We are a start-up that fits people who have lost a hand and part of the forearm. We need an adjustable below-elbow prosthesis that we can put on our first users soon and change as they tell us what is wrong.

1. A set is two arms, worn one at a time. One carries a hand, the other a gripper. Each closes on the limb by a different means, so that users can compare. We need 50 sets a year, the first in eight weeks, with shape changes between batches.
2. It must fit forearms that end 120 to 175 mm past the elbow axis and measure 150 to 225 mm round, by adjustment, with no cast of the limb.
3. Length adjusts by at least 25 mm, to match the other arm.
4. It carries 8 kg at the wrist, hanging or level on the bent elbow, at every length.
5. The elbow bends freely from straight to 100°. Leave 65 mm clear between the sides there, and stay within 130 mm across the outside.
6. The wearer puts it on, tightens it and releases it with the other hand alone.
7. The wrist takes standard terminal devices: a 1/2-20 UNF stud, 12.7 mm long. The device turns by hand and stays where it is set.
8. There are no batteries. The gripper works from our shoulder harness, opens 60 mm at the tips and pinches with 15 N. The hand's digits are posed by the other hand and hold 5 N at the tip.
9. The two arms together weigh at most 1.2 kg.
10. Expect sweat, rain and a parked car at 55 °C. Nothing sharp may face the limb.
11. Our fitters adjust and repair it with hand tools.

The maker is a small contract workshop with several kinds of plastic printing, milling, turning, laser cutting, sheet bending and sewing. It has outside moulders, casters and platers, and the usual catalogue suppliers.

## Design

**What 8 kg does to a forearm**

Hanging, 8 kg is a pull of 78 N that tries to draw the arm off the limb. Carried level, it is a lever. The wrist face sits 228 mm from the elbow axis, or 258 mm with the length drawn out, so the moment about the elbow reaches 78 N × 0.26 m = 20 N m. The limb has to supply that moment through whatever grips it. The grips must therefore stand well apart along the forearm, and something above the elbow must take the hanging pull.

**An open frame, not a shell**

A laminated shell fits closely, but it needs a cast and fits one person. A forearm-only socket would have to hold 78 N by squeezing a tapering limb. I choose an open frame: a bar on each side of the arm, hinged at the elbow, with two soft cuffs above the joint and two below. Four spring panels reach back from a wrist cup. The upper cuffs take the hanging pull. The lower cuffs and panels take the lever.

Both arms share the cup, its inner carrier and the wrist fittings. They differ in bars, panels, closures and terminal device.

**An elbow that leaves room for the elbow**

Each side is a single lap hinge. A brass sleeve is pressed into the upper boss, and the forearm's eye turns on it. The sleeve leaves 0.5 mm of end play after the 5.5 mm eye and its 0.5 mm acetal washer, so tightening the screw cannot lock the joint.

A nut inside each hinge is the simple way to hold the screw, but its bare corners would face the limb, and a thin pair would take 5 mm of the width. So the sleeve itself is tapped, and 73 mm (dials) or 82 mm (straps) stays clear. The strap arm's hinge plates are screwed into blind posts with smooth heads, where plain nuts would stand 2.4 mm toward the limb. Over the screw heads the arms measure 107 mm and 116 mm.

**Changing length without a slot**

A clamped slot would adjust freely, but it holds by friction and cuts away the bar where it bends most. Instead a strut slides on a dovetail in each forearm bar. The tips of two M3 screws enter one of four pairs of holes, 10 mm apart, giving 30 mm of travel. Fully drawn out, bar and strut still lap by 63 mm (dials) or 47 mm (straps). The screws stay in the bar when backed out, and a pin stops the slide at both ends.

The struts carry the fourth cuff. On the dial arm each sees 39 N × 146 mm = 5.7 N m there. The 4 mm by 20 mm section, less its two lock holes, has about 214 mm³, which gives 27 MPa. I allow 35 MPa for solid PETG along its layers, which leaves no reserve once a thin limb adds to the load, so the struts are milled from aluminium, good for 250 MPa.

**Girth: coarse at the fitting, fine by hand**

Each panel is a 3 mm leaf, free for 76 mm. Moving its end 10 mm strains a leaf of even width by 3 × 3 × 10 / (2 × 76²) = 0.8%. This one narrows at the root, which brings it to about 1%. PETG stands that for a short time; whether the leaves keep their spring when left drawn in for days, or at 55 °C, is to be tested. At the pads' free ends the panels range from about 138 to 242 mm round. Three shock cords draw them in, each through a spring lock that one hand can work.

Moulded soft cuffs would need tooling, so the cuffs are coated webbing, laser-cut. Spare holes let the fitter take 48 mm (dials) or 56 mm (straps) out of a forearm cuff. Inside the cuffs only smooth heads face the limb, 1 mm high, or 1.8 mm at the strap arm's rivets.

**Two closures for one hand**

The dial arm uses bought lace reels. Turning one slides the cuff's wing tips over each other by up to 25 mm, and pulling it releases the lace. The strap arm uses webbing in a ladder lock, which tightens when the tail is pulled and lets go when its nose is lifted. Hook-and-loop would be simpler, but it clogs and weakens with sweat and lint.

**A wrist that stays put**

A brass nut trapped in the cup takes the standard stud over about 10 mm of thread. A rubber washer under the device would give friction, but it winds up as the device turns. I use a nylon-tipped M6 set screw that bears on the stud's thread, so the drag is similar at any roll and can be reset. I estimate 1.6 N m, still to be tested.

**Gripper and hand**

If the harness closed the jaws, the wearer would have to keep pulling to keep hold. So rubber bands close them and the line opens them. Six strands of 12 mm² at about 1 MPa pull 72 N, 25 mm from the pivot; at the far end of the tip, on a lever of 73 mm, that is 25 N. A 50° swing opens 67 mm. The line crosses the elbow in a bowed sheath, so bending the arm doesn't pull the jaw.

Driven fingers would add tendons for a hand that is only posed. Each digit gets a friction knuckle instead: a screw squeezes two rubber washers with 130 N. At a mean radius of 3.9 mm and a friction of 0.6 that is 0.6 N m, or 8.8 N at the longest fingertip.

**Made without tooling**

Moulds would fix shapes that we expect to change, and the first sets can't wait for them. Bars, panels, hand and gripper are printed in PETG, since PLA softens near 55 °C. The cup is sintered in nylon. The struts are milled from aluminium, tapped for their screws, blunted at every edge, groove and hole, since they face the limb, and then anodised against sweat. Layers run along every bar, leaf and finger. The strap arm's upper hinge plate is printed on edge so that no layer line divides its boss from the plate. Pivot and pin bores are drilled or reamed afterwards. Sleeves, wrist nuts and studs are turned.

**Assembly and repair**

The wrist nut and carrier go into the cup. Each panel and strut is then pushed into its slot and held by its own M4 screw, so a panel can be changed alone. The fourth cuff, the forearm bars, the elbow and the other cuffs follow, then the cords, the terminal device and, last, its friction screw.

**Check against the brief**

1. Two arms, 50 sets, eight weeks: no made piece waits for tooling. The delivery date is to be confirmed.
2. Limb: a 175 mm limb is met, with 199 mm to the end pad. A 120 mm limb is missed at the long settings. At the shortest the panels' pads hold its last 17 mm, one step out only 7 mm, and beyond that they miss it; at the longest the fourth cuff also overhangs it by 6 mm (dials) or 5 mm (straps). The panels must reach 30 mm farther back, to hold those 17 mm at full length too; how the fourth cuff closes over them has to be worked out. The panels' girth is met at their free ends; near the cup they hardly open, so a 175 mm limb must taper to about 185 mm round at its tip. A fuller tip is missed: the panels' roots must be set wider for it, and the cup with them. The cuffs are to be tested at both ends of the range: a 225 mm limb must flatten to the 67 mm inside the dial arm's forearm cuffs.
3. Length: met, 30 mm.
4. 8 kg: missed when the load pulls along the elbow axis, otherwise to be tested, in steps. On the thinnest limbs the cuff also draws the struts inward. I estimate up to 34 MPa in their tongues, where PETG is allowed 35, and nearly 17 MPa across the cup's layers, which is all that I allow there in PETG. That would leave no reserve, and a break drops the load, so the struts are aluminium, good for 250 MPa, and the cup is sintered nylon, about 40 MPa across its layers. A load along the elbow axis bends the bars the weak way; unless the limb bears in the panels, I would trust half the rating. The bars must be thickened for it, by an amount still to be worked out.
5. Elbow: clearance is met, at 73 mm and 82 mm. Width is met, at 107 mm over the dial arm's hinges and 129 mm over the strap arm's, where the gripper line's sheath bows out. The frame bends to 120°, but the dial arm's inner cuffs touch at atan(25/42) + atan(26/42) = 63°, the strap arm's a little later, and they bunch beyond that. Free bending to 100° is missed. Cuffs close to the joint steady the grip, but at this depth the inner ones must start 42 × tan 50° = 50 mm from the axis. That leaves room only for narrower ones, whose grip has to be tested; their dials and anchors would run into the next cuffs', and on the forearm the struts slide where their screws would go, so how they close and what they are screwed to has to be worked out.
6. One-handed use: to be tested with wearers.
7. Wrist: the thread is met; holding is to be tested.
8. Gripper opening is met at 67 mm. Pinch and finger hold are to be tested.
9. Mass: estimated at 1.05 to 1.15 kg, to be weighed. The aluminium struts are 0.19 kg of it; what the bars and panels add must fit in the rest, which may be only 0.05 kg.
10. Nothing sharp: met, inside the cuffs and beside the hinges, where smooth posts and chamfered sleeves face the limb in place of bare nuts. The struts' edges are drawn square, and must be blunted before anodising. Sweat, rain and heat are to be tested. The studs and their friction screws are plain steel, only blackened, which rusts; they must be plated or made of stainless steel.
11. Hand tools: met for adjustment and for screwed parts. The stud, the moving jaw and the struts' stop pins are bonded, so a stud, jaw or strut changes with its neighbour, and the strap cuffs' webs need a rivet set.

One limit lies outside the brief: the frame takes upper arms only up to 74 mm across, and 68 mm at the strap arm's top cuff. Larger users will need a wider frame.

Not yet in the model:
- Thicker bars and narrower inner cuffs: no arm goes to a user before these are done.
- Longer panels: these hold up only the arms for short limbs.
- Wider panel roots and cup, for limbs with a full tip.
- Studs and friction screws that don't rust.

design.py (build123d, millimetres) builds the pieces and their assembly, and ends with product, the parts list, where each made piece names the folder of its shop programs. Its other words: bodies: what moves as one, the first standing still; joins: how the copies of a body hold; joints: a tree, each at 0 in the pose drawn; springs: their two ends; cables: drawn only; order: each copy with the way it comes from, and how far; show: about six seconds of the product at work; limbs: a latch, tab or flap that bends as part of its piece; yearly: how many are made in a year; spec: the ratings, loads, sizes and flows of such a product; drives: what moves each axis; tools: tool points with their payload. Part 1 of 3:

FILE: design.py
"""Adjustable below-elbow prosthesis in its two builds: the dial arm with a hand, the strap arm with a gripper.

Each arm has its origin at the middle of the elbow axis: x to the wrist, y along the elbow axis, z to the closures.
"""
from bisect import bisect
from itertools import accumulate
from math import acos, asin, atan2, copysign, cos, degrees, hypot, pi, radians, sin, tan

from build123d import *


# Both frames
PAYLOAD = 8  # kg at the wrist, hanging or carried level on the bent elbow, at any length
BAR_W = 20
SCREW_PITCH = 9
SCREW_D, SCREW_THREAD, M3_HOLE = 3, 0.5, 3.4
CUFF_SCREWS = {"Short screw": 6, "Screw": 10, "Long screw": 12}
# A cuff's screws end inside blind posts, so that only smooth heads meet the limb; a barrel bottoms once the webbing is squeezed by a sixth
POST_D, POST_L, POST_THREAD, POST_HEAD, POST_HOLE, POST_SQUEEZE = 4, 6, 5, (8, 1), 4.2, 1 / 6
WAFER_L, WAFER_HEAD = 6, (7.5, 1)  # what is screwed on from inside a cuff has a low, smooth head
# Heat-set inserts are drawn as set, at the size of their holes: the knurl is 0.5 larger, and melts into the wall
INSERT_D, INSERT_L, CUP_INSERT_D, CUP_INSERT_L = 4, 3, 5, 4
WEBBING_T, BULGE, WING_BEND = 1.5, 1, 4
FOOT_END, FOOT_CORNER = 8.5, 4  # wing and soft side lap on the bar, the wing innermost
FOOT_IN = 2 * WEBBING_T
# Each spare set of holes takes webbing out at the fitting: a forearm cuff has two in its soft side and one in a wing, and with all three it closes on a girth of 135
TAKE_UP, SPARE_PAIRS, WING_SPARES, LOW_HALF_TAKE_UP = 16, 2, 1, 24
# The elbow bends toward the soft sides until the bars meet. On a limb the two nearest cuffs touch from about 65 on, and bunch in the crook beyond that
ELBOW_FLEX = 120
DIAL_BACK, STRAP_BACK = 55, 35  # the other way, until the closures meet
BOSS_D, BOSS_T, BOSS_RECESS, EYE_T, EYE_PLAY, THRUST_T = 26, 6.25, 11, 5.5, 0.25, 0.5
EYE_ROOM = EYE_T + EYE_PLAY + THRUST_T
SLEEVE_D, SLEEVE_FLANGE_D, SLEEVE_FLANGE_T = 7.07, 12, 0.8  # knurled where it sits in the boss
SLEEVE_L = EYE_PLAY + EYE_ROOM + BOSS_T
SLEEVE_SEAT, SLEEVE_RUN, SLEEVE_LEAD = 7, 7.3, 0.3
PIVOT_D, PIVOT_PITCH = 5, 0.8
# Two screws in each forearm bar lock the length and hold nothing else: they run in the bar's own inserts, and their tips enter one of four pairs
# of holes in the strut. Backed out by ten turns they free it and stay in the bar; a tick at the bar's end shows each setting
LENGTH_TRAVEL, LENGTH_STEP, LOCK_TURNS, LOCK_HOLE, TICK = 30, 10, 10, 3.3, (0.8, 0.4)
SLIDE_TAIL, TAIL_RAMP = 8, (12, 1)  # the strut's tail is ramped, and runs free under the third cuff
STRUT_FIXING = 10  # the fourth cuff is screwed to the struts from inside, and slides with them
GUIDE_W, GUIDE_H, GUIDE_FLANK, GUIDE_LAND, GUIDE_PLAY = 8, 2, 30, 0.4, 0.2  # a dovetail takes the bending, and keeps strut and bar together
STOP_PIN_L, STOP_PIN_AT, DIAL_PIN_SUNK, BLUE_PIN_SUNK = 6, 4, 1.5, 1  # a pin in the strut's tail stops the slide at its first and last holes
PIN_D, PIN_SEAT, PIN_RUN = 3, 3.1, 3.3  # dowel pins, bonded in their seats

# Dial arm: faces of the bars are measured from the arm's middle
DIAL_CUFFS = (-86, -30, 40, 82)
UPPER_IN, UPPER_OUT, UPPER_END = 41, 46.5, -97
UPPER_RIB = (-52, -46, -41, 48.5)
UPPER_NECK, BOSS_SUNK, RECESS_ROUND = (-25, -17), 1, 0.6  # the bar rises to the boss before its recess begins, and is 7 thick over it
VENTS = [(-78, -4), (-68, -4), (-58, -4), (-73, 4), (-63, 4)]
FORE_IN, FORE_OUT, FORE_PAD, FORE_END = 37.5, 47, 49, 137
FORE_PADS = ((25, 31, 46), (70, 77, 89))
THUMB_GRIP = (5, 2.6, 1.2, 0.5)  # count, pitch, width and depth of the notches in the forearm bar's end and the upper bar's rib
SLIDE_T, STRUT_W, STRUT_STEP = 4, 16.4, 158
DIAL_STRUT_IN = [(DIAL_CUFFS[3] - LENGTH_TRAVEL - SLIDE_TAIL, FORE_IN), (FORE_END, FORE_IN), (STRUT_STEP, 35)]
CUFF_W, CUFF_TIP_W, CUFF_TAPER, CUFF_TUCK = 28, 21, 30, 2.5  # the lace takes up 25 of a cuff's girth before its guide meets the reel
DIAL_ARCH, LACE_ARCH, DIAL_LAP, LACE_LAP = 22, 30, 7, 5  # each wing's radius, and how far its tip runs past the lace wing's crown
CUFF_RISE, CUFF_DROP, CUFF_CORNER, CUFF_BOTTOM = {UPPER_IN: 40, FORE_IN: 42}, 42, 26, 30
CROOK = 9  # the elbow cuff's relief
LUG_W, LUG_H, LUG_AT, LACE_D, LACE_HOLE = 3, 3.4, -2, 0.8, 1.8
FLANGE_L, FLANGE_T, STITCH_HOLE, STITCH_AT, STITCH_PITCH = 9, 1.2, 2, 6, 5  # the guides of lace and line are sewn on by a flange
DIAL_TILT, DIAL_SEAT = 34, {UPPER_IN: 41.5, FORE_IN: 39.5}
DIAL_D, DIAL_T, REEL_D, REEL_T, REEL_PEGS, REEL_PEG_D, REEL_THREAD, REEL_PORT = 32, 8, 27, 8, 8, 3, 5.5, 4.5

# Strap arm
STRAP_CUFFS = (-85, -34, 38, 81)
STRAP_DRAWN_IN = (4, 0, 0, 0)
BLUE_IN, BLUE_T, BLUE_FACE, BLUE_UPPER_END = 42, 5.5, 52, -100
BLUE_SLIDE, BLUE_FORE_END, BLUE_TIP = 48, 120, 49.5  # the bar laps the strut by 47 at the longest
BLUE_PAD, BLUE_PAD_AT = 53.5, (61, 72, 88, 97)
BLUE_STRUT_IN = [(STRAP_CUFFS[3] - LENGTH_TRAVEL - SLIDE_TAIL, BLUE_IN), (98, BLUE_IN), (152, 35.5)]
BLUE_TAB_START = 18
PLATE_ENDS, PLATE_BOLTS, PLATE_SUNK = (-25, 30), (-17.8, 21.8), 1.5  # the posts' heads just clear the cuffs
PLATE_BLOCK, PLATE_EYE, PLATE_NECK = -14.5, 14, (16, 19)  # the eye is narrow, so that the boss stands on 70 mm2 of its plate
RIDGE_PITCH, RIDGE_W, RIDGE_DEPTH = 2.6, 2.2, 0.4
HALF_W, LAND, LAND_SCREW, RIVET_D, RIVET_HOLE = 24, 13, 7, 3, 3.2
LAND_HOLES = [(side * SCREW_PITCH / 2, LAND_SCREW) for side in (1, -1)]
UPPER_WINGS, FOREARM_WINGS = (0, 0), (10, 6)  # the high and the low soft half are longer below the elbow, so the rivets pass each other
UPPER_SPARES, FOREARM_SPARES = (1, 0), (1, 1)  # spare pairs of holes in the high and the low half
SOFT_R = 24.5  # the soft halves curl tighter, from beside the bar
CLOSURE_WINGS, SOFT_WINGS = (50, 140), (-45, 252)  # where the flat ends of the high and the low side begin
WING_KNEE, LAND_LEAD = 10.5, 2  # a wing leans in from the bar's edge, and turns again just short of its flat end
ANCHOR_W, ANCHOR_L, ANCHOR_T, ANCHOR_SLOT = 37, 28, 7, (12.5, 22.5)
RUNG_D, RUNG_L, RUNG_SEAT, RUNG_AT = 4, 35, 4.1, (17.5, 3.5)  # a steel dowel
# The anchor is a ladder lock. The loaded run bends 45 degrees round the toothed lip, and presses the tail on it with 0.75 of its pull;
# at frictions of 0.25 on itself, 0.2 on the rung and 0.4 on the teeth, the tail then holds 1.5 times what pulls on it. Lifting the nose lets go.
LIP_AT, LIP_R, LIP_TEETH, LIP_TOOTH = (21, -1.4), 1.5, 8, 1.4
STRAP_ARCH = 23.5  # the strap is clamped flat on its wing and leaves in line with it, so that its pull can't roll the block
STRAP_W, WEB_W, STRAP_TAIL, TAIL_ARCH, TAIL_ARCH_AT = 28, 20, 30, 14, 20
LINE_D, SHEATH_D, LINE_ANGLE, LINE_ABOVE = 0.6, 2, 24, 2  # the gripper's line, and its eyes on the wings and the cup
LINE_EYE, LINE_EYE_AT, LINE_HOLE, SHEATH_SEAT, SHEATH_BOW = (11, 4.6, 4.2), 4.5, 1.4, 4, (75, 22)

# Panels, cup and wrist
RIM, CUP_END, CUP_R, CUP_KNEE, CUP_ROUND, CUP_NOSE_R = 180, 227, 42, (209, 38), (221, 31.5), 23
CUP_SCREWS, CUP_SPOT, CUP_SUNK, CUP_BORE, CUP_SOCKET, M4_HOLE = 188, 38.8, 3, 37.5, 16, 4.5
CUP_SCREW_D, CUP_SCREW_PITCH = 4, 0.7
TONGUE_IN, TONGUE_OUT, TONGUE_W, TONGUE_L, TONGUE_PLAY = 32, 36, 20, 15.5, 0.3  # each is screwed to its flat in the cup, and has play in the carrier
# A loaded cuff draws the bars in toward a thin limb, so a strut's tongue is thicker than a panel's; a ramp leads the limb over it
STRUT_TONGUE_IN, TONGUE_RAMP, TONGUE_ROUND = 30, (172, 179), 0.5
PANEL_ANGLES = (60, 120, 240, 300)
PANEL_END, PANEL_RIBS, RIB_TOP, CORD_D, CORD_HOLE, CORD_R = 100, (105.5, 128, 150.5), 38, 2.2, 2.8, 35
PANEL_EDGE = [(PANEL_END, 15), (150, 16), (167, 19.5), (169, 12), (RIM, TONGUE_W / 2)]
PANEL_T, PANEL_ROOT, PANEL_FLEX = 3, 176, (-7.5, 5.5)
RIB_SHOULDER, PANEL_SCALLOP = (10, 0.8), (139, 19, 4.5)  # the red ribs stand on a step; the blue panels' edges have a notch
# Each cord is shock cord, closed by a spring lock on the underside
CORD_LOCK, CORD_LOCK_BUTTON, CORD_LOCK_HOLE, CORD_LOCK_R, CORD_LOCK_ANGLE, CORD_TAIL = (7.5, 10.5), (5, 3.5), 4.6, 43, {"dial": 333, "strap": 270}, 14
PAD_L, PAD_W, PAD_T, PAD_AT = 62, 20, 3, 134
BOWL_R, BOWL_FLOOR, BOWL_T, HORN_W, HORN_L = 26, 202, 4, 14, 10
CUP_FLOOR, CUP_BOSS_R = 221, 17
WRIST_D, WRIST_PITCH, STUD_THREAD = 12.7, 1.27, 12.7  # 1/2-20 UNF by 1/2 long, the standard stud of terminal devices
NUT_AF, NUT_T, NUT_SPIGOT, NUT_LEAD = 22.225, 12, 3, 0.3  # of 7/8 hexagon bar; its spigot runs through the nose, so the thread starts at the seating face
# A constant-friction wrist: a set screw presses its nylon tip on the stud's thread with about 350 N, which holds 1.6 N m at any roll, without wind-up
FRICTION_D, FRICTION_PITCH, FRICTION_L, FRICTION_TIP, FRICTION_ANGLE = 6, 1, 10, (4, 1), 270
FRICTION_AT = (NUT_T - NUT_SPIGOT) / 2
WRIST_GAP, WRIST_TURNS = 1, (-0.5, 9.5)  # the device stands off its seat, to turn both ways; beyond that it unscrews
STUD_FLANGE_D, STUD_FLANGE_T, STUD_SHANK_D, STUD_SHANK, STUD_PIN = 18, 2, 8, 19, 13
STUD_SEAT, STUD_HOLE, STUD_RELIEF, STUD_LEAD = 8.2, PIN_SEAT, 2, 1
WRIST, NUT_BACK = CUP_END + WRIST_GAP, CUP_END - NUT_T
DEVICE_PIN, DEVICE_BORE = STUD_FLANGE_T + STUD_PIN, STUD_FLANGE_T + STUD_SHANK + 1

# Hand: origin at the wrist, y to the thumb, z to the back; rows are x, y0, y1, z0, z1, fullness
HAND_ROLL, PALM_ROUND = 45, 1
PALM_ROWS = [(0, -27, 27, -25, 25, 2), (12, -31, 31, -22, 21, 2.2), (28, -37, 37, -20, 17, 2.4), (45, -43, 40, -19, 14, 2.7),
             (62, -49, 38, -17, 12, 3), (80, -52, 35, -15, 10, 3.4), (96, -51, 32, -12, 9, 3.6), (108, -50, 30, -10, 8, 3.6)]
FINGER_W, FINGER_T, FINGER_PITCH, KNUCKLE_W, KNUCKLE_D, POCKET_W = 16.6, 16, 18.8, 16.8, 14, 17.2
MIDDLE, NUT_WEB = -0.5, 2  # the web beside the little finger is thicker by a nut
FINGERS = {  # knuckle x, y, z; length, curl, lean, heel
    "Index finger": (100, MIDDLE + FINGER_PITCH, -1, 64, 21, -2, 10),
    "Middle finger": (100, MIDDLE, -1, 69, 17, -2, 12),
    "Ring finger": (100, MIDDLE - FINGER_PITCH, -1, 57, 15, -1, 17),
    "Little finger": (80, MIDDLE - 2 * FINGER_PITCH - NUT_WEB, -3, 54, 6, 3, 10),
}
FINGER_FLEX, THUMB_FLEX = 87, 80  # friction knuckles
LEDGE, LEDGE_T, CREASE, KNUCKLE_ROOM = KNUCKLE_D / 2 + 0.3, 3.5, (3, 7), 8.4  # at straight, each heel lands on a ledge of the palm
# A blade of the palm carries the pin inside each digit. A push of 50 N on a straight finger puts 400 N on it: 21 MPa in bearing and 29 at its root, along the layers
BLADE_W, BLADE_R, BLADE_DEEP, BLADE_PLAY = 6.4, 5.5, 10.5, 0.3
THUMB = Plane((51, 38, -16), x_dir=(4, 4, -5), z_dir=(-1, 6, 4))
THUMB_L, THUMB_CURL, THUMB_HEEL = 56, 3, 10
THENAR_ROWS = [(-28, -9, 9, -9, 7, 2), (-17, -15, 15, -13, 11, 2.3), (-7, -14, 14, -11, 10, 3), (2, -14, 14, -8, 8, 3.5), (7, -13, 13, -5, 5, 3.5)]
# A screw is each knuckle's pin. It squeezes a washer of 70 Shore A on either side with 130 N: 0.6 N m a digit, and wear can be taken up
RING_D, RING_T, RING_SEAT, RING_ROOM = 11, 1.5, 1.1, 11.8
CHEEK, KNUCKLE_HEAD, THIN_NUT_AF, THIN_NUT_T, POCKET_LEAD = 1.7, 6.2, 5.5, 1.5, 0.4

# Gripper: origin at the wrist, jaws in the xy plane
GRIPPER_ROLL = 31
JAW_PIVOT, JAW_PIN, JAW_OPEN = (44, -6), (54, 18), 50
FIXED_ARC, MOVING_ARC = ((48, -9), (76, -27), (103, -18)), ((50, 19), (82, 19), (103, -17))
JAW_W, JAW_T, JAW_ROUND = 7.5, 9, 1.5
FORK_T, FORK_GAP = 15, 9.6
BOND_LINE, ROOT_ROUND = 0.15, 10  # epoxy fills the room on either side of the moving jaw's root; the ring blends into the root
ROOT_T = FORK_GAP - 2 * BOND_LINE
TAIL_END, TAIL_TOP, TAIL_BACK, TAIL_LIP = 34, -8, -16, -18
FORK_EDGE = [(14, TAIL_BACK), (13, TAIL_LIP), (10, TAIL_LIP), (10, -9), (30, TAIL_TOP), (37, 8), (42, 20), (57, 24), (59, 17), (55, 9), (52, -17), (42, -15),
             (30, TAIL_LIP), (27.5, TAIL_LIP), (27.5, TAIL_BACK)]  # two lips keep the bands on the tail
STEM_H, STEM_L, NECK_D, NECK_L, NECK_RINGS = 13, 24, 14, 7, (3.2, 4.5, 5.8)
BAND_SEAT, BAND_SEAT_Y = (10, 23), 5.3  # a groove keeps them on the stem
TIP = Location((100, -15, 0), (0, 0, -44))
TIP_L, TIP_W, TIP_T, TIP_ROUND, TIP_PAD = 26, 15, 5, 1.5, 1
BALL, BALL_D, BALL_ANGLE, BALL_EYE = (91, 30), 14, 60, 2
RUBBER_BANDS, RUBBER_W, RUBBER_T, RUBBER_SLANT = (13.7, 17.8, 21.9), 4, 1.5, 10  # as stretched, to twice their length; three bands pinch with over 20 N

DIAL_ARM = Location((0, 0, CUP_R), (-28, 0, 0))
STRAP_ARM = Location((2, -114.5, CUP_R), (34, 0, 0))
SIDES = (Rot(0, 0, 0), Rot(180, 0, 0))


def face_at(y):
    """A sketch plane on a bar's face: x along the arm, normal outward."""
    return Plane((0, y, 0), x_dir=(1, 0, 0), z_dir=(0, 1, 0))


def pairs(*stations):
    return [(x, side * SCREW_PITCH / 2) for x in stations for side in (1, -1)]


def polar(r, angle, about=(0, 0)):
    return about[0] + r * cos(radians(angle)), about[1] + r * sin(radians(angle))


def tangent(point, r, way):
    """Where a line from the point touches a circle about the origin, anticlockwise (1) or clockwise (-1) of it."""
    return polar(r, degrees(atan2(point[1], point[0]) + way * acos(r / hypot(*point))))


def oval(x, y0, y1, z0, z1, n):
    """A section across X: n = 2 is an ellipse, more is fuller."""
    y, z, halves = (y0 + y1) / 2, (z0 + z1) / 2, []
    for high in (z1 - z, z0 - z):
        turns = [k * pi / 400 for k in range(401)]
        fine = [Vector(x, y + (y1 - y) * copysign(abs(cos(t)) ** (2 / n), cos(t)), z + high * round(sin(t), 12) ** (2 / n)) for t in turns]
        run = [0, *accumulate((b - a).length for a, b in zip(fine, fine[1:]))]
        spots = [(bisect(run, s := run[-1] * k / 12) - 1, s) for k in range(1, 12)]
        points = [fine[0], *(fine[i] + (fine[i + 1] - fine[i]) * ((s - run[i]) / (run[i + 1] - run[i])) for i, s in spots), fine[-1]]
        ways = [Vector(0, 0, copysign(run[-1] / 12, way * high)) for way in (1, -1)]
        halves.append(Edge.make_spline(points, ways, parameters=list(range(13)), scale=False))
    return Wire(halves)


def flowing(rows, count=24):
    """A smooth solid along X, lofted at even steps on curves that pass through the rows without overshoot."""
    steps = [hypot(b[0] - a[0], max(abs(v - u) for u, v in zip(a[1:5], b[1:5]))) for a, b in zip(rows, rows[1:])]
    rates = [[(v - u) / h for u, v in zip(a, b)] for a, b, h in zip(rows, rows[1:], steps)]
    slopes = [rates[0], *([2 * p * q / (p + q) if p * q > 0 else 0 for p, q in zip(a, b)] for a, b in zip(rates, rates[1:])), rates[-1]]
    sections = []
    for i in range(count):
        s, k = i * sum(steps) / (count - 1), 0
        while k < len(steps) - 1 and s > steps[k]:
            s, k = s - steps[k], k + 1
        t, h = s / steps[k], steps[k]
        sections.append(oval(*[(1 + 2 * t) * (1 - t) ** 2 * a + t * (1 - t) ** 2 * h * p + t * t * (3 - 2 * t) * b + t * t * (t - 1) * h * q
                               for a, b, p, q in zip(rows[k], rows[k + 1], slopes[k], slopes[k + 1])]))
    return Solid.make_loft(sections)


def swing_room(eye):
    """What a forearm's eye of that width sweeps; its flanks are the elbow's stops."""
    apex, flank = -eye / 2 / sin(radians(ELBOW_FLEX)), BAR_W / tan(radians(ELBOW_FLEX))
    with BuildSketch() as room:
        Polygon((apex, 0), (apex + flank, -BAR_W), (BAR_W, -BAR_W), (BAR_W, BAR_W), (apex + flank, BAR_W), align=None)
    return room.sketch


def ridges(start, end):
    """Grip grooves across both edges of a blue bar."""
    with BuildSketch() as grooves:
        with Locations(((start + end) / 2, 0)):
            with GridLocations(RIDGE_PITCH, BAR_W, int((end - start) / RIDGE_PITCH), 2):
                Polygon((-RIDGE_W / 2, 0), (0, -RIDGE_DEPTH), (RIDGE_W / 2, 0), (0, RIDGE_DEPTH))
    return grooves.sketch


def length_holes(cuff):
    return pairs(*range(cuff - LENGTH_TRAVEL, cuff + 1, LENGTH_STEP))


def dovetail(face, way, play=0):
    """A rail's section, standing out (1) or in (-1) from the lap's face; with play, its groove's. The sharp edges of both are blunted."""
    neck, high = GUIDE_W / 2 + play / cos(radians(GUIDE_FLANK)), GUIDE_H + play
    steps = [(0, GUIDE_LAND), (GUIDE_LAND, GUIDE_LAND), (high, high)] if play else [(0, 0), (high - GUIDE_LAND, high - GUIDE_LAND), (high, high - GUIDE_LAND)]
    flank = [(face + way * up, neck + out * tan(radians(GUIDE_FLANK))) for up, out in steps]
    with BuildSketch() as section:
        Polygon(*([(y, -z) for y, z in flank] + flank[::-1])[::way], align=None)
    return section.sketch


def stop_groove(tail):
    with BuildSketch() as groove:
        with Locations((tail + STOP_PIN_AT + LENGTH_TRAVEL / 2, 0)):
            SlotOverall(LENGTH_TRAVEL + PIN_RUN, PIN_RUN)
    return groove.sketch


def inner_face(outline, x):
    (x0, y0), (x1, y1) = next((a, b) for a, b in zip(outline, outline[1:]) if x < b[0])
    return y0 + (y1 - y0) * (x - x0) / (x1 - x0)


def strut_holes(cuff):
    """Tapped for the fourth cuff's screws, between the rows of the lock's holes."""
    return [(cuff + side * STRUT_FIXING / 2, 0) for side in (1, -1)]


def ticks(bar_end, length=BAR_W):
    with BuildSketch() as marks:
        with Locations(*[(bar_end - drawn_out, 0) for drawn_out in range(LENGTH_STEP, LENGTH_TRAVEL + 1, LENGTH_STEP)]):
            Rectangle(TICK[0], length)
    return marks.sketch


def ramped(outline):
    (tail, face), *rest = outline
    return [(tail, face + TAIL_RAMP[1]), (tail + TAIL_RAMP[0], face), *rest]


def strut_tongue():
    """From the foot of the ramp on a strut's inner face to the tongue's end."""
    (foot, crest), end = TONGUE_RAMP, RIM + TONGUE_L
    return [(foot, TONGUE_IN), (crest, STRUT_TONGUE_IN), (end, STRUT_TONGUE_IN), (end, TONGUE_OUT)]


def tongue_root(strut):
    """The inside corner between a strut's tongue and its shoulder."""
    return strut.edges().filter_by(Axis.Z).sort_by_distance((RIM, TONGUE_OUT, 0))[0]


def post_seat(layers):
    """How deep a post's barrel goes into what the webbing is screwed to."""
    return POST_L - layers * WEBBING_T * (1 - POST_SQUEEZE)


def inside_at(y):
    """A plane on a bar's inner face: x along the arm, normal inward."""
    return Plane((0, y, 0), x_dir=(1, 0, 0), z_dir=(0, -1, 0))


def line_eye(length, sunk):
    """A guide for the gripper's line, standing on z = 0."""
    _, width, height = LINE_EYE
    with BuildPart() as eye:
        with BuildSketch(Plane.YZ) as section:
            with Locations((0, -sunk)):
                Rectangle(width, height + sunk, align=(Align.CENTER, Align.MIN))
            fillet(section.vertices().group_by(Axis.Y)[-1], 1.5)
            with Locations((0, LINE_ABOVE)):
                Circle(LINE_HOLE / 2, mode=Mode.SUBTRACT)
        extrude(amount=length / 2, both=True)
    return eye.part


def turn_at(before, corner, after):
    """The turn that rounds a wing's corner."""
    u, v = (before - corner).normalized(), (after - corner).normalized()
    return corner + (u + v).normalized() * WING_BEND / sin(radians(u.get_angle(v)) / 2), copysign(WING_BEND, v.cross(u).Z)


def taut(turns):
    """The straight runs of a tape round turns of (centre, radius); a positive radius turns it left."""
    runs = []
    for (a, r), (b, s) in zip(turns, turns[1:]):
        heading = atan2((b - a).Y, (b - a).X) - asin((s - r) / (b - a).length)
        right = Vector(sin(heading), -cos(heading))
        runs.append((a + right * r, b + right * s))
    return runs


def tape_section(turns):
    runs = taut(turns)
    with BuildSketch() as section:
        with BuildLine():
            for side in (1, -1):
                shifts = [Vector((b - a).Y, -(b - a).X).normalized() * side * WEBBING_T / 2 for a, b in runs]
                edge = [(a + s, b + s) for (a, b), s in zip(runs, shifts)]
                for (a, b), following in zip(edge, edge[1:] + [None]):
                    Line(a, b)
                    if following:
                        TangentArc(b, following[0], tangent=b - a)
            Line(runs[0][0] + shifts[0], runs[0][0] - shifts[0])
            Line(runs[-1][1] + shifts[-1], runs[-1][1] - shifts[-1])
        make_face()
    return section.sketch


def tape_middle(turns):
    runs = taut(turns)
    with BuildLine() as middle:
        for (a, b), following in zip(runs, runs[1:] + [None]):
            Line(a, b)
            if following:
                TangentArc(b, following[0], tangent=b - a)
    return middle.wire()


def foot_holes(spares, forearm, take_up=TAKE_UP):
    """Along, across and diameter: a pair for the posts, and on the forearm a second pair for the struts' screws."""
    stations = [FOOT_END + take_up * k for k in range(1 + spares)]
    posts = [(along + side * SCREW_PITCH / 2, 0, POST_HOLE) for along in stations for side in (-1, 1)]
    return posts + [(along, side * STRUT_FIXING / 2, M3_HOLE) for along in stations for side in (-1, 1) if forearm]


def land_holes(d):
    return [(along - LAND, across, d) for across, along in LAND_HOLES]


def on_tape(turns, distances):
    """Planes in the middle of a tape at those distances along it; a negative one counts from the far end."""
    middle = tape_middle(turns)
    steps = [distance % middle.length / middle.length for distance in distances]
    return [Plane((0, (middle @ t).X, (middle @ t).Y), x_dir=(1, 0, 0), z_dir=(0, (middle % t).Y, -(middle % t).X)) for t in steps]


def tape(turns, width, holes):
    with BuildPart() as strip:
        with BuildSketch(Plane.YZ):
            add(tape_section(turns))
        extrude(amount=width / 2, both=True)
        for along, across, d in holes:
            with Locations(*on_tape(turns, [along])), Locations((across, 0)):
                Hole(d / 2, WEBBING_T)
    return strip.part


def wing_foot(half, side):
    return Vector(side * (half - FOOT_IN + WEBBING_T / 2), -FOOT_END)


def wing(turns, width, holes, tapered=False):
    """From its foot on the bar to its tip. It folds and doesn't stretch, so the closure may draw it down flat."""
    with BuildPart() as band:
        add(tape(turns, width, holes))
        with BuildSketch(Plane.XZ):
            with Locations((width / 2, -FOOT_END), (-width / 2, -FOOT_END)):
                RegularPolygon(FOOT_CORNER, 4)
        extrude(amount=BLUE_IN, both=True, mode=Mode.SUBTRACT)
        if tapered:
            start, tip = on_tape(turns, [-CUFF_TAPER])[0].origin.Y, turns[-1][0].X
            with BuildSketch():
                with BuildLine():
                    Polyline((width / 2, start), (width / 2, tip), (CUFF_TIP_W / 2, tip), close=True)
                make_face()
                mirror(about=Plane.YZ)
            extrude(amount=2 * BLUE_IN, both=True, mode=Mode.SUBTRACT)
    return band.part


# ---------------------------------------------------------------- dial arm

def make_upper_bar():
    eye = FORE_IN + EYE_ROOM
    face = eye + BOSS_T + BOSS_SUNK
    (foot, crest, step, high), (count, pitch, width, depth) = UPPER_RIB, THUMB_GRIP
    with BuildPart() as recess:
        with BuildSketch(face_at(eye)):
            add(swing_room(BAR_W))
        extrude(amount=-EYE_T)
        fillet(recess.edges().group_by(Axis.Y)[-1].sort_by(Axis.X)[:2], RECESS_ROUND)
    with BuildPart() as bar:
        with BuildSketch(face_at(eye)):
            Circle(BOSS_D / 2)
        extrude(amount=face - eye)
        fillet(bar.edges().group_by(Axis.Y)[-1], 2)
        with BuildSketch() as side:
            Polygon((UPPER_END, UPPER_IN), (0, UPPER_IN), (0, face), (UPPER_NECK[1], face), (UPPER_NECK[0], UPPER_OUT), (step, UPPER_OUT), (step, high), (crest, high),
                    (foot, UPPER_OUT), (UPPER_END, UPPER_OUT), align=None)
            fillet(side.vertices().filter_by_position(Axis.X, UPPER_NECK[0] - 1, UPPER_NECK[1] + 1), 5)
        extrude(amount=BAR_W / 2, both=True)
        fillet(bar.edges().filter_by(Axis.Y).group_by(Axis.X)[0], 2)
        with BuildSketch(face_at(face)):
            with Locations((-7, 0)):
                RectangleRounded(2, 13, 0.8)
        extrude(amount=1)
        with BuildSketch(face_at(high)):
            with Locations((step, 0)), GridLocations(0, pitch, 1, count):
                Rectangle(3, width)
        extrude(amount=-depth, mode=Mode.SUBTRACT)
        add(recess.part, mode=Mode.SUBTRACT)
        with Locations(face_at(face)):
            CounterBoreHole(SLEEVE_SEAT / 2, BOSS_RECESS / 2, BOSS_SUNK, depth=2 * BOSS_T)
        with Locations(inside_at(UPPER_IN)):
            with Locations(*pairs(*DIAL_CUFFS[:2])):
                CounterBoreHole(M3_HOLE / 2, POST_D / 2, post_seat(2))
            with Locations(*VENTS):
                Hole(1)
    return bar.part


def make_forearm_bar():
    eye = FORE_IN + EYE_T
    tail, (count, pitch, width, depth) = DIAL_STRUT_IN[0][0], THUMB_GRIP
    with BuildPart() as bar:
        with BuildSketch(face_at(FORE_IN)):
            with Locations((FORE_END / 2, 0)):
                RectangleRounded(FORE_END, BAR_W, 4)
            with Locations((0, 0)):
                Rectangle(BAR_W, BAR_W, align=(Align.MIN, Align.CENTER))
                Circle(BAR_W / 2)
        extrude(amount=FORE_OUT - FORE_IN)
        with BuildSketch(face_at(FORE_OUT)):
            for foot, crest, end in FORE_PADS:
                with Locations((end, 0)):
                    RectangleRounded(end - foot + 3, BAR_W, 3, align=(Align.MAX, Align.CENTER))
        extrude(amount=FORE_PAD - FORE_OUT)
        with BuildSketch():
            (foot, crest, _), (foot_2, crest_2, _) = FORE_PADS
            Polygon((-BAR_W, eye), (foot, eye), (crest, FORE_PAD), (-BAR_W, FORE_PAD), align=None)
            Polygon((foot_2 - 4, FORE_OUT), (foot_2, FORE_OUT), (crest_2, FORE_PAD), (foot_2 - 4, FORE_PAD), align=None)
        extrude(amount=BAR_W, both=True, mode=Mode.SUBTRACT)
        with Locations((tail - 0.5, FORE_IN, 0)):  # the strut's lap
            Box(FORE_END, SLIDE_T, BAR_W, align=(Align.MIN, Align.MIN, Align.CENTER), mode=Mode.SUBTRACT)
        with BuildSketch(Plane.YZ.offset(FORE_END)):
            add(dovetail(FORE_IN + SLIDE_T, 1, GUIDE_PLAY))
        extrude(amount=tail - 0.5 - FORE_END, mode=Mode.SUBTRACT)
        with BuildSketch(face_at(FORE_IN + SLIDE_T)):
            add(stop_groove(tail))
        extrude(amount=DIAL_PIN_SUNK + STOP_PIN_L - SLIDE_T + GUIDE_PLAY, mode=Mode.SUBTRACT)
        with BuildSketch(face_at(FORE_OUT)):
            with Locations((FORE_END - 1.5, 0)), GridLocations(0, pitch, 1, count):
                Rectangle(3, width)
        extrude(amount=-depth, mode=Mode.SUBTRACT)
        with Locations(face_at(0)):
            Hole(SLEEVE_RUN / 2)
        with Locations(inside_at(FORE_IN)), Locations(*pairs(DIAL_CUFFS[2])):
            CounterBoreHole(M3_HOLE / 2, POST_D / 2, post_seat(2))
        with Locations(face_at(FORE_PAD)), Locations(*pairs(DIAL_CUFFS[3])):
            CounterBoreHole(LOCK_HOLE / 2, INSERT_D / 2, INSERT_L + 0.5)
    return bar.part


def make_strut():
    tail, out = DIAL_STRUT_IN[0][0], FORE_IN + SLIDE_T
    with BuildPart() as strut:
        with BuildSketch():
            Polygon(*ramped(DIAL_STRUT_IN), (STRUT_STEP, out), (tail, out), align=None)
        extrude(amount=BAR_W / 2, both=True)
        with BuildSketch(face_at(0)):
            edge = [(tail, BAR_W / 2), (FORE_END - 4, BAR_W / 2), (FORE_END + 6, STRUT_W / 2), (STRUT_STEP, STRUT_W / 2)]
            Polygon(*[(x, -z) for x, z in edge], *edge[::-1], align=None)
        extrude(amount=out, mode=Mode.INTERSECT)
        with BuildSketch(Plane.YZ.offset(STRUT_STEP)):
            half = TONGUE_W / 2
            Polygon((TONGUE_IN, -half), (out - 3, -half), (out - 1, 3 - half), (out - 1, half - 3), (out - 3, half), (TONGUE_IN, half), align=None)
        extrude(amount=RIM - STRUT_STEP)
        with BuildSketch():
            Polygon(*strut_tongue(), (TONGUE_RAMP[0], TONGUE_OUT), align=None)
        extrude(amount=TONGUE_W / 2, both=True)
        fillet(tongue_root(strut), TONGUE_ROUND)
        chamfer(strut.edges().filter_by(Axis.Y).group_by(Axis.X)[0], 1)
        chamfer(strut.faces().sort_by(Axis.X)[-1].edges(), 0.8)
        with BuildSketch(Plane.YZ.offset(tail)):
            add(dovetail(out, 1))
        extrude(amount=STRUT_STEP - tail)
        with Locations((tail, out + GUIDE_H)):
            Box(1, 1, BAR_W, rotation=(0, 0, 45), mode=Mode.SUBTRACT)
        with BuildSketch(face_at(out + GUIDE_H)):
            add(ticks(FORE_END, GUIDE_W))  # short of the rail's lips
        extrude(amount=-TICK[1], mode=Mode.SUBTRACT)
        with Locations(face_at(0)):
            with Locations(*length_holes(DIAL_CUFFS[3])):
                Hole(LOCK_HOLE / 2)
            with Locations(*strut_holes(DIAL_CUFFS[3])):
                Hole(SCREW_D / 2)
            with Locations((tail + STOP_PIN_AT, 0)):
                Hole(PIN_SEAT / 2)
            with Locations((CUP_SCREWS, 0)):
                Hole(CUP_SCREW_D / 2)
    return strut.part


def dial_seat(half):
    """The reel's seat on a wing: x along the arm, y toward the cuff's top."""
    y, z = polar(1, 180 - DIAL_TILT)
    return Plane(Vector(0, y, z) * DIAL_SEAT[half], x_dir=(1, 0, 0), z_dir=(0, y, z))


def crown(half):
    """The top of a lace wing, where its guide is sewn on."""
    return Vector(wing_foot(half, 1).X - LACE_ARCH, CUFF_RISE[half])


def dial_turns(half):
    """Up the bar, flat under the reel, and in under the lace wing."""
    foot, out, seat, top = wing_foot(half, -1), Vector(polar(1, 180 - DIAL_TILT)), DIAL_SEAT[half] - WEBBING_T / 2, CUFF_RISE[half] - CUFF_TUCK - WEBBING_T / 2
    knee = Vector(foot.X, (seat - out.X * foot.X) / out.Y)
    arch = Vector((seat - DIAL_ARCH - out.Y * (top - DIAL_ARCH)) / out.X, top - DIAL_ARCH)
    return [(foot, 0), turn_at(foot, knee, out * seat), (arch, -DIAL_ARCH), (Vector(crown(half).X + DIAL_LAP, top), 0)]


def lace_turns(half):
    top = crown(half) - Vector(0, WEBBING_T / 2)
    return [(wing_foot(half, 1), 0), (top - Vector(0, LACE_ARCH), LACE_ARCH), (top - Vector(LACE_LAP, 0), 0)]


def dial_holes(half):
    """The foot's holes, and those for the reel's screw and pegs"""
    middle = tape_middle(dial_turns(half))
    seat = middle.length * middle.param_at_point(Vector(polar(DIAL_SEAT[half] - WEBBING_T / 2, 180 - DIAL_TILT)))
    return foot_holes(0, half == FORE_IN) + [(seat, 0, M3_HOLE)] + [(seat, side * REEL_PEGS, REEL_PEG_D + 0.2) for side in (1, -1)]


def make_upper_dial_wing():
    return wing(dial_turns(UPPER_IN), CUFF_W, dial_holes(UPPER_IN), tapered=True)


def make_forearm_dial_wing():
    return wing(dial_turns(FORE_IN), CUFF_W, dial_holes(FORE_IN), tapered=True)


def make_upper_lace_wing():
    return wing(lace_turns(UPPER_IN), CUFF_W, foot_holes(0, False), tapered=True)


def make_forearm_lace_wing():
    return wing(lace_turns(FORE_IN), CUFF_W, foot_holes(WING_SPARES, True), tapered=True)


LACE_EYE = (LUG_AT, LUG_H / 2)


def make_lace_guide():
    """Stands on a lace wing's crown; the lace runs through a tunnel between two lugs."""
    r = LACE_ARCH + WEBBING_T / 2
    with BuildPart() as guide:
        with BuildSketch(Plane.YZ):
            with Locations((0, -r)):
                Circle(r + FLANGE_T)
                Circle(r, mode=Mode.SUBTRACT)
            Rectangle(FLANGE_L, r, align=(Align.MIN, Align.CENTER), mode=Mode.INTERSECT)
        extrude(amount=CUFF_TIP_W / 2, both=True)
        lugs = [(side * (CUFF_TIP_W - LUG_W) / 2, LUG_W, 6, LUG_H + 0.3) for side in (1, -1)]
        for x, length, width, height in lugs + [(0, CUFF_TIP_W - 2 * LUG_W, 5.4, LUG_H)]:
            with BuildSketch(Plane.YZ.offset(x)) as section:
                with Locations((LUG_AT, 0)):
                    Rectangle(width, height, align=(Align.CENTER, Align.MIN))
                fillet(section.vertices().group_by(Axis.Y)[-1], 1.2)
                with Locations(LACE_EYE):
                    Circle(LACE_HOLE / 2, mode=Mode.SUBTRACT)
            extrude(amount=length / 2, both=True)
        with Locations((0, STITCH_AT)), GridLocations(STITCH_PITCH, 0, 4, 1):
            Hole(STITCH_HOLE / 2)
    return guide.part


def band_turns(half):
    """From the far bar, under the limb, to the near one."""
    y = half - WEBBING_T / 2
    ends, corners = ([(Vector(side * (y - r), z), -r) for side in (1, -1)] for r, z in ((0, FOOT_END), (CUFF_CORNER, -CROOK)))
    return [ends[0], corners[0], (Vector(0, WEBBING_T / 2 + CUFF_BOTTOM - CUFF_DROP), -CUFF_BOTTOM), corners[1], ends[1]]


def band_holes(half):
    return foot_holes(SPARE_PAIRS, half == FORE_IN) + [(-along, across, d) for along, across, d in foot_holes(0, half == FORE_IN)]


def cuff_band(half):
    """The soft side of a dial cuff."""
    return tape(band_turns(half), CUFF_W, band_holes(half))


def make_upper_cuff():
    return cuff_band(UPPER_IN)


def make_elbow_cuff():
    """Cut back where the forearm's bars pass in full flexion."""
    with BuildPart() as cuff:
        add(cuff_band(UPPER_IN))
        with BuildSketch(Plane.XZ):
            Polygon((CUFF_W / 2, 0), (CUFF_W / 2 - CROOK, -CROOK), (CUFF_W / 2 - CROOK, -CUFF_DROP - 1), (CUFF_W / 2, -CUFF_DROP - 1), align=None)
        extrude(amount=2 * UPPER_IN, both=True, mode=Mode.SUBTRACT)
    return cuff.part


def make_forearm_cuff():
    return cuff_band(FORE_IN)


def make_reel():
    with BuildPart() as reel:
        with BuildSketch(Plane.XZ):
            r = REEL_D / 2
            Polygon((0, 0), (r, 0), (r + 1, 1), (r + 1, 2), (r, 3), (r, REEL_T), (6, REEL_T), (6, REEL_T + 4), (0, REEL_T + 4), align=None)
        revolve(axis=Axis.Z)
        with Locations((0, 0, REEL_PORT + 1)), PolarLocations(REEL_D / 2, 6, start_angle=30):
            Box(2, 7, 3, mode=Mode.SUBTRACT)
        with Locations((REEL_PEGS, 0, 0), (-REEL_PEGS, 0, 0)):
            Cylinder(REEL_PEG_D / 2, WEBBING_T - 0.3, align=(Align.CENTER, Align.CENTER, Align.MAX))
        with Locations((REEL_D / 2, 0, REEL_PORT), (-REEL_D / 2, 0, REEL_PORT)):
            Cylinder(LACE_HOLE / 2 + 0.2, 10, rotation=(0, 90, 0), mode=Mode.SUBTRACT)
        Cylinder(SCREW_D / 2, REEL_THREAD, align=(Align.CENTER, Align.CENTER, Align.MIN), mode=Mode.SUBTRACT)
    return reel.part


def make_dial():
    with BuildPart() as dial:
        with BuildSketch(Plane.XZ):
            r = DIAL_D / 2
            with BuildLine():
                Polyline((0, DIAL_T), (0, 4), (6.05, 4), (6.05, 0), (r - 1, 0), (r, 1), (r, 4.5))
                RadiusArc((r, 4.5), (r - 3.5, DIAL_T), -3.5)
                Polyline((r - 3.5, DIAL_T), (r - 4.5, DIAL_T), (r - 5, DIAL_T - 1.6), (r - 5.6, DIAL_T - 1.6), (r - 6, DIAL_T - 0.8))
                RadiusArc((r - 6, DIAL_T - 0.8), (0, DIAL_T), -70)
            make_face()
        revolve(axis=Axis.Z)
        with BuildSketch(Plane.XY.offset(DIAL_T)):
            Circle(5.4)
            Circle(4.8, mode=Mode.SUBTRACT)
        extrude(amount=-0.7, mode=Mode.SUBTRACT)
        with PolarLocations(DIAL_D / 2 + 1.4, 12):
            Cylinder(2.2, 10, mode=Mode.SUBTRACT)
    return dial.part


# ---------------------------------------------------------------- strap arm

def make_upper_hinge_plate():
    """One block: the boss runs back at the plate's full width, up to the blue bar's end."""
    eye = BLUE_IN + EYE_ROOM
    face = eye + BOSS_T + PLATE_SUNK
    with BuildPart() as plate:
        with BuildSketch(face_at(eye)):
            Circle(BOSS_D / 2)
        extrude(amount=face - eye)
        chamfer(plate.edges().group_by(Axis.Y)[-1], 0.5)
        with BuildSketch():
            Polygon((PLATE_BLOCK, eye), (0, eye), (0, face - 1), (PLATE_BLOCK / 2, face - 1), (PLATE_BLOCK, BLUE_FACE + 1), align=None)
        extrude(amount=BAR_W / 2, both=True)
        with BuildSketch(face_at(BLUE_IN)):
            Rectangle(-PLATE_ENDS[0], BAR_W, align=(Align.MAX, Align.CENTER))
            add(swing_room(PLATE_EYE), mode=Mode.SUBTRACT)
        extrude(amount=EYE_ROOM)
        with Locations(face_at(face)):
            CounterBoreHole(SLEEVE_SEAT / 2, BOSS_RECESS / 2, PLATE_SUNK)
            with Locations(*pairs(PLATE_BOLTS[0])):
                Hole(POST_D / 2)
    return plate.part


def make_forearm_hinge_plate():
    edge = [(0, PLATE_EYE / 2), (PLATE_NECK[0], PLATE_EYE / 2), (PLATE_NECK[1], BAR_W / 2), (PLATE_ENDS[1], BAR_W / 2)]
    with BuildPart() as plate:
        with BuildSketch(face_at(BLUE_IN)):
            Polygon(*[(x, -z) for x, z in edge], *edge[::-1], align=None)
            Circle(PLATE_EYE / 2)
        extrude(amount=EYE_T)
        with Locations(face_at(BLUE_IN)):
            Hole(SLEEVE_RUN / 2)
            with Locations(*pairs(PLATE_BOLTS[1])):
                Hole(POST_D / 2)
    return plate.part


def make_blue_upper_bar():
    lap, near, end = BLUE_IN + EYE_ROOM, BLUE_IN - STRAP_DRAWN_IN[0], PLATE_BLOCK - 0.2
    bend = (STRAP_CUFFS[0] + 13, STRAP_CUFFS[1] - 13)
    with BuildPart() as bar:
        with BuildSketch():
            Polygon((BLUE_UPPER_END, near), (bend[0], near), (bend[1], BLUE_IN), (PLATE_ENDS[0], BLUE_IN), (PLATE_ENDS[0], lap), (end, lap), (end, BLUE_FACE),
                    (bend[1] + 6, BLUE_FACE), (bend[1], lap), (bend[0], near + BLUE_T), (BLUE_UPPER_END, near + BLUE_T), align=None)
        extrude(amount=BAR_W / 2, both=True)
        fillet(bar.edges().filter_by(Axis.Y).group_by(Axis.X)[0], 3)
        with BuildSketch(face_at(0)):
            add(ridges(BLUE_UPPER_END + 4, PLATE_ENDS[0] - 1))
        extrude(amount=2 * BLUE_IN, mode=Mode.SUBTRACT)
        with Locations(face_at(0)), Locations(*pairs(PLATE_BOLTS[0])):
            Hole(M3_HOLE / 2)
        for x, drawn_in in zip(STRAP_CUFFS[:2], STRAP_DRAWN_IN):
            with Locations(inside_at(BLUE_IN - drawn_in)), Locations(*pairs(x)):
                CounterBoreHole(M3_HOLE / 2, POST_D / 2, post_seat(2))
    return bar.part


def make_blue_forearm_bar():
    lap, tail = BLUE_IN + EYE_T, BLUE_STRUT_IN[0][0]
    step, pad = tail - 0.5, list(zip(BLUE_PAD_AT, (BLUE_FACE, BLUE_PAD, BLUE_PAD, BLUE_FACE)))
    with BuildPart() as bar:
        with BuildSketch():
            Polygon((BLUE_TAB_START, lap), (PLATE_ENDS[1], lap), (PLATE_ENDS[1], BLUE_IN), (step, BLUE_IN), (step, BLUE_SLIDE), (BLUE_FORE_END, BLUE_SLIDE),
                    (BLUE_FORE_END, BLUE_TIP), *pad[::-1], (BLUE_TAB_START, BLUE_FACE), align=None)
        extrude(amount=BAR_W / 2, both=True)
        with BuildSketch(Plane.YZ.offset(step)):
            add(dovetail(BLUE_SLIDE, -1))
        extrude(amount=BLUE_FORE_END - step)
        with Locations((BLUE_FORE_END, BLUE_SLIDE - GUIDE_H)):
            Box(1, 1, BAR_W, rotation=(0, 0, 45), mode=Mode.SUBTRACT)
        with BuildSketch(face_at(BLUE_SLIDE - GUIDE_H)):
            add(stop_groove(tail))
        extrude(amount=BLUE_IN + BLUE_PIN_SUNK + STOP_PIN_L + GUIDE_PLAY - BLUE_SLIDE + GUIDE_H, mode=Mode.SUBTRACT)
        with BuildSketch(face_at(0)):
            add(ridges(PLATE_ENDS[1] + 1, BLUE_FORE_END - 1))
        extrude(amount=2 * BLUE_IN, mode=Mode.SUBTRACT)
        with Locations(inside_at(BLUE_IN)), Locations(*pairs(PLATE_BOLTS[1])):  # the posts are a little longer than the plate is thick
            CounterBoreHole(M3_HOLE / 2, POST_HOLE / 2, POST_L + 0.2)
        with Locations(inside_at(BLUE_IN)), Locations(*pairs(STRAP_CUFFS[2])):
            CounterBoreHole(M3_HOLE / 2, POST_D / 2, post_seat(2))
        with Locations(face_at(BLUE_PAD)), Locations(*pairs(STRAP_CUFFS[3])):
            CounterBoreHole(LOCK_HOLE / 2, INSERT_D / 2, INSERT_L + 0.5)
    return bar.part

def make_blue_strut():
    tail, shoulder = BLUE_STRUT_IN[0][0], BLUE_FORE_END + 0.5
    with BuildPart() as strut:
        with BuildSketch():
            Polygon(*ramped(BLUE_STRUT_IN), *strut_tongue(), (RIM, TONGUE_OUT), (RIM, CUP_R - 1.5),
                    (BLUE_STRUT_IN[2][0], CUP_R - 0.5), (shoulder, BLUE_SLIDE), (tail, BLUE_SLIDE), align=None)
        extrude(amount=BAR_W / 2, both=True)
        fillet(tongue_root(strut), TONGUE_ROUND)
        chamfer(strut.edges().filter_by(Axis.Y).group_by(Axis.X)[0], 1)
        chamfer(strut.faces().sort_by(Axis.X)[-1].edges(), 0.8)
        with BuildSketch(Plane.YZ.offset(tail)):
            add(dovetail(BLUE_SLIDE, -1, GUIDE_PLAY))
        extrude(amount=BLUE_STRUT_IN[2][0] - tail, mode=Mode.SUBTRACT)  # the cutter runs out through the slope
        with BuildSketch(face_at(0)):
            add(ridges(tail + 2, RIM - 1))
        extrude(amount=2 * BLUE_IN, mode=Mode.SUBTRACT)
        with BuildSketch(face_at(BLUE_SLIDE)):
            add(ticks(BLUE_FORE_END))
        extrude(amount=-TICK[1], mode=Mode.SUBTRACT)
        with Locations(face_at(0)):
            with Locations(*length_holes(STRAP_CUFFS[3])):
                Hole(LOCK_HOLE / 2)
            with Locations(*strut_holes(STRAP_CUFFS[3])):
                Hole(SCREW_D / 2)
            with Locations((tail + STOP_PIN_AT, 0)):
                Hole(PIN_SEAT / 2)
            with Locations((CUP_SCREWS, 0)):
                Hole(CUP_SCREW_D / 2)
    return strut.part


def land(angle, way, r=BLUE_IN + BULGE, about=(0, 0)):
    """The flat end of a wing or a soft half: y runs to its tip, which lies anticlockwise for way = 1."""
    return Plane((0, *polar(r, angle, about)), x_dir=(-way, 0, 0), z_dir=(0, *polar(1, angle)))


def closure_land(low):
    return land(CLOSURE_WINGS[low], 1 - 2 * low)


def soft_centre(low):
    return (BLUE_IN - SOFT_R) * (1 - 2 * low), -FOOT_END


def soft_land(low):
    return land(SOFT_WINGS[low], 2 * low - 1, SOFT_R, soft_centre(low))


def closure_turns(low):
    """From the high (0) or the low (1) bar to the flat end under the anchor or the block."""
    foot = wing_foot(BLUE_IN, 1 - 2 * low)
    knee, (lead, tip) = Vector(foot.X, WING_KNEE), (on_land(closure_land(low).location, along, -WEBBING_T / 2) for along in (-LAND_LEAD, LAND))
    return [(foot, 0), turn_at(foot, knee, lead), turn_at(knee, lead, tip), (tip, 0)]


def closure_holes(low, forearm):
    return foot_holes(WING_SPARES if forearm and low else 0, forearm) + land_holes(M3_HOLE if low else POST_HOLE)


def make_upper_anchor_wing():
    return wing(closure_turns(0), HALF_W, closure_holes(0, False))


def make_upper_block_wing():
    return wing(closure_turns(1), HALF_W, closure_holes(1, False))


def make_forearm_anchor_wing():
    return wing(closure_turns(0), HALF_W, closure_holes(0, True))


def make_forearm_block_wing():
    return wing(closure_turns(1), HALF_W, closure_holes(1, True))


def line_seat():
    """On an anchor wing, above the bar's edge: y runs to the anchor."""
    return on_tape(closure_turns(0), [FOOT_END + WING_KNEE + LINE_EYE_AT])[0].offset(WEBBING_T / 2).location * Rot(0, 0, 180)


def make_line_guide():
    """The gripper's line runs through it, and the sheath that spans the elbow butts in either end."""
    length = LINE_EYE[0]
    with BuildPart() as guide:
        with BuildSketch() as flange:
            Rectangle(length, FLANGE_L, align=(Align.CENTER, Align.MIN))
            fillet(flange.vertices().group_by(Axis.Y)[-1], 2)
            with Locations((0, STITCH_AT)), GridLocations(STITCH_PITCH, 0, 2, 1):
                Circle(STITCH_HOLE / 2, mode=Mode.SUBTRACT)
        extrude(amount=FLANGE_T)
        add(line_eye(length, 0))
        with Locations(*[(side * (length - SHEATH_SEAT) / 2, 0, LINE_ABOVE) for side in (1, -1)]):
            Cylinder(SHEATH_D / 2 + 0.1, SHEATH_SEAT, rotation=(0, 90, 0), mode=Mode.SUBTRACT)
    return guide.part


def half_turns(low, longer):
    side, middle = 1 - 2 * low, WEBBING_T / 2
    return [(Vector(side * (BLUE_IN - middle), FOOT_END), 0), (Vector(*soft_centre(low)), side * (middle - SOFT_R)),
            (on_land(soft_land(low).location, LAND + longer[low], -middle), 0)]


def half_holes(low, longer, spares):
    forearm = longer == FOREARM_WINGS
    return foot_holes(spares[low], forearm, LOW_HALF_TAKE_UP if forearm and low else TAKE_UP) + land_holes(RIVET_HOLE)


def soft_half(low, longer, spares):
    """From the high (0) or the low (1) bar to the web."""
    return tape(half_turns(low, longer), HALF_W, half_holes(low, longer, spares))


def make_high_upper_half():
    return soft_half(0, UPPER_WINGS, UPPER_SPARES)


def make_low_upper_half():
    return soft_half(1, UPPER_WINGS, UPPER_SPARES)


def make_high_forearm_half():
    return soft_half(0, FOREARM_WINGS, FOREARM_SPARES)


def make_low_forearm_half():
    return soft_half(1, FOREARM_WINGS, FOREARM_SPARES)


def make_anchor():
    """A ladder lock: the strap turns round a steel rung, and its tail is pinched between the loaded run and the toothed lip under the nose."""
    (start, end), (y, z), inside = ANCHOR_SLOT, LIP_AT, STRAP_W / 2 + 0.5
    with BuildPart() as anchor:
        with BuildSketch():
            RectangleRounded(ANCHOR_W, ANCHOR_L, 3, align=(Align.CENTER, Align.MIN))
        extrude(amount=ANCHOR_T)
        fillet(anchor.edges().group_by(Axis.Z)[-1], 1.5)
        with Locations((0, start)):
            Box(2 * inside, end - start, ANCHOR_T, align=(Align.CENTER, Align.MIN, Align.MIN), mode=Mode.SUBTRACT)
        with BuildSketch(Plane.YZ):
            back, under = polar(LIP_R, 150, LIP_AT), polar(LIP_R, 300, LIP_AT)
            with BuildLine():
                Polyline(under, (ANCHOR_L - 3, 0), (ANCHOR_L - 3, RUNG_AT[1]), (end, RUNG_AT[1]), back)
                ThreePointArc(back, polar(LIP_R, 225, LIP_AT), under)
            make_face()
        extrude(amount=inside + 2, both=True)
        with Locations((0, y, z - LIP_R)), GridLocations(STRAP_W / LIP_TEETH, 0, LIP_TEETH + 1, 1):
            Box(LIP_TOOTH, 6, LIP_TOOTH, rotation=(0, 45, 0), mode=Mode.SUBTRACT)
        with Locations(Plane.YZ.offset(ANCHOR_W / 2)), Locations(RUNG_AT):
            Hole(RUNG_SEAT / 2, RUNG_L)
            with Locations((0, 0, -RUNG_L)):
                Cone(0, RUNG_SEAT / 2, 0.3 * RUNG_SEAT, align=(Align.CENTER, Align.CENTER, Align.MAX), mode=Mode.SUBTRACT)
        with Locations(Rot(0, 180, 0)), Locations(*LAND_HOLES):
            CounterBoreHole(M3_HOLE / 2, POST_D / 2, post_seat(1))
    return anchor.part


def make_strap_block():
    """Clamps the strap's fixed end on its wing, and the tail lies over it; its screws come from inside the cuff."""
    with BuildPart() as block:
        with BuildSketch(Plane.YZ):
            SlotOverall(ANCHOR_L, ANCHOR_T, align=Align.MIN)
        extrude(amount=ANCHOR_W / 2, both=True)
        chamfer(block.edges().group_by(Axis.X)[0] + block.edges().group_by(Axis.X)[-1], 1)
        with Locations(Rot(0, 180, 0)), Locations(*LAND_HOLES):
            Hole(INSERT_D / 2, INSERT_L + 2)
    return block.part


def drawn(low, drawn_in):
    return Pos(0, drawn_in * (2 * low - 1), 0)


def on_land(place, along, above):
    point = (place * Pos(0, along, above)).position
    return Vector(point.Y, point.Z)


def strap_turns(drawn_in):
    """From under the block, across the limb, under the anchor's lip, round the rung, and out again between the lip and itself."""
    high, low = (drawn(k, drawn_in) * closure_land(k).location for k in (0, 1))
    middle, lap, lip, bite = WEBBING_T / 2, WEBBING_T + 0.02, on_land(high, *LIP_AT), LIP_R + WEBBING_T / 2
    arch, over = STRAP_ARCH - drawn_in, ANCHOR_T + 2 * WEBBING_T + middle
    return [(on_land(low, -LAND_LEAD, middle), 0), (on_land(low, LAND, middle - arch), -arch), (lip, bite + lap), (on_land(high, *RUNG_AT), (RUNG_D + WEBBING_T) / 2),
            (lip, -bite), (on_land(low, TAIL_ARCH_AT, over - TAIL_ARCH), TAIL_ARCH), (on_land(low, -STRAP_TAIL, over), 0)]


STRAP_HOLES = [(LAND_LEAD + along, across, M3_HOLE) for across, along in LAND_HOLES]


def web_seats(drawn_in, longer):
    return [drawn(low, drawn_in) * soft_land(low).location * Pos(0, longer[low]) for low in (0, 1)]


def web_turns(drawn_in, longer):
    high, low = web_seats(drawn_in, longer)
    middle, r = WEBBING_T / 2, 3
    return [(on_land(low, 0, middle), 0), (on_land(low, LAND, middle - r), r), (on_land(high, LAND, middle - r), r), (on_land(high, 0, middle), 0)]


WEB_HOLES = [(end, across, RIVET_HOLE) for across, along in LAND_HOLES for end in (along, -along)]


def strap(drawn_in):
    return tape(strap_turns(drawn_in), STRAP_W, STRAP_HOLES)


def web(drawn_in, longer):
    return tape(web_turns(drawn_in, longer), WEB_W, WEB_HOLES)


def make_strap():
    return strap(0)


def make_top_strap():
    return strap(STRAP_DRAWN_IN[0])


def make_top_web():
    return web(STRAP_DRAWN_IN[0], UPPER_WINGS)


def make_upper_web():
    return web(0, UPPER_WINGS)


def make_forearm_web():
    return web(0, FOREARM_WINGS)


# ---------------------------------------------------------------- shared by both arms

def make_tapped_sleeve():
    """It takes the pivot's screw itself, so that no nut faces the limb beside the elbow."""
    with BuildPart() as bush:
        Cylinder(SLEEVE_FLANGE_D / 2, SLEEVE_FLANGE_T, align=(Align.CENTER, Align.CENTER, Align.MAX))
        Cylinder(SLEEVE_D / 2, SLEEVE_L, align=(Align.CENTER, Align.CENTER, Align.MIN))
        chamfer(bush.edges().group_by(Axis.Z)[0] + bush.edges().group_by(Axis.Z)[-1], SLEEVE_LEAD)
        Hole(PIVOT_D / 2)
    return bush.part


def flat_ring(outside, bore, thickness):
    with BuildPart() as ring:
        with BuildSketch():
            Circle(outside / 2)
            if bore:
                Circle(bore / 2, mode=Mode.SUBTRACT)
        extrude(amount=thickness)
    return ring.part


THRUST_WASHER = (PLATE_EYE, SLEEVE_RUN, THRUST_T)
KNUCKLE_RING = (RING_D, M3_HOLE, RING_T)
END_PAD = (36, 0, PAD_T)


def make_thrust_washer():
    return flat_ring(*THRUST_WASHER)


def make_knuckle_ring():
    return flat_ring(*KNUCKLE_RING)


def make_end_pad():
    return flat_ring(*END_PAD)
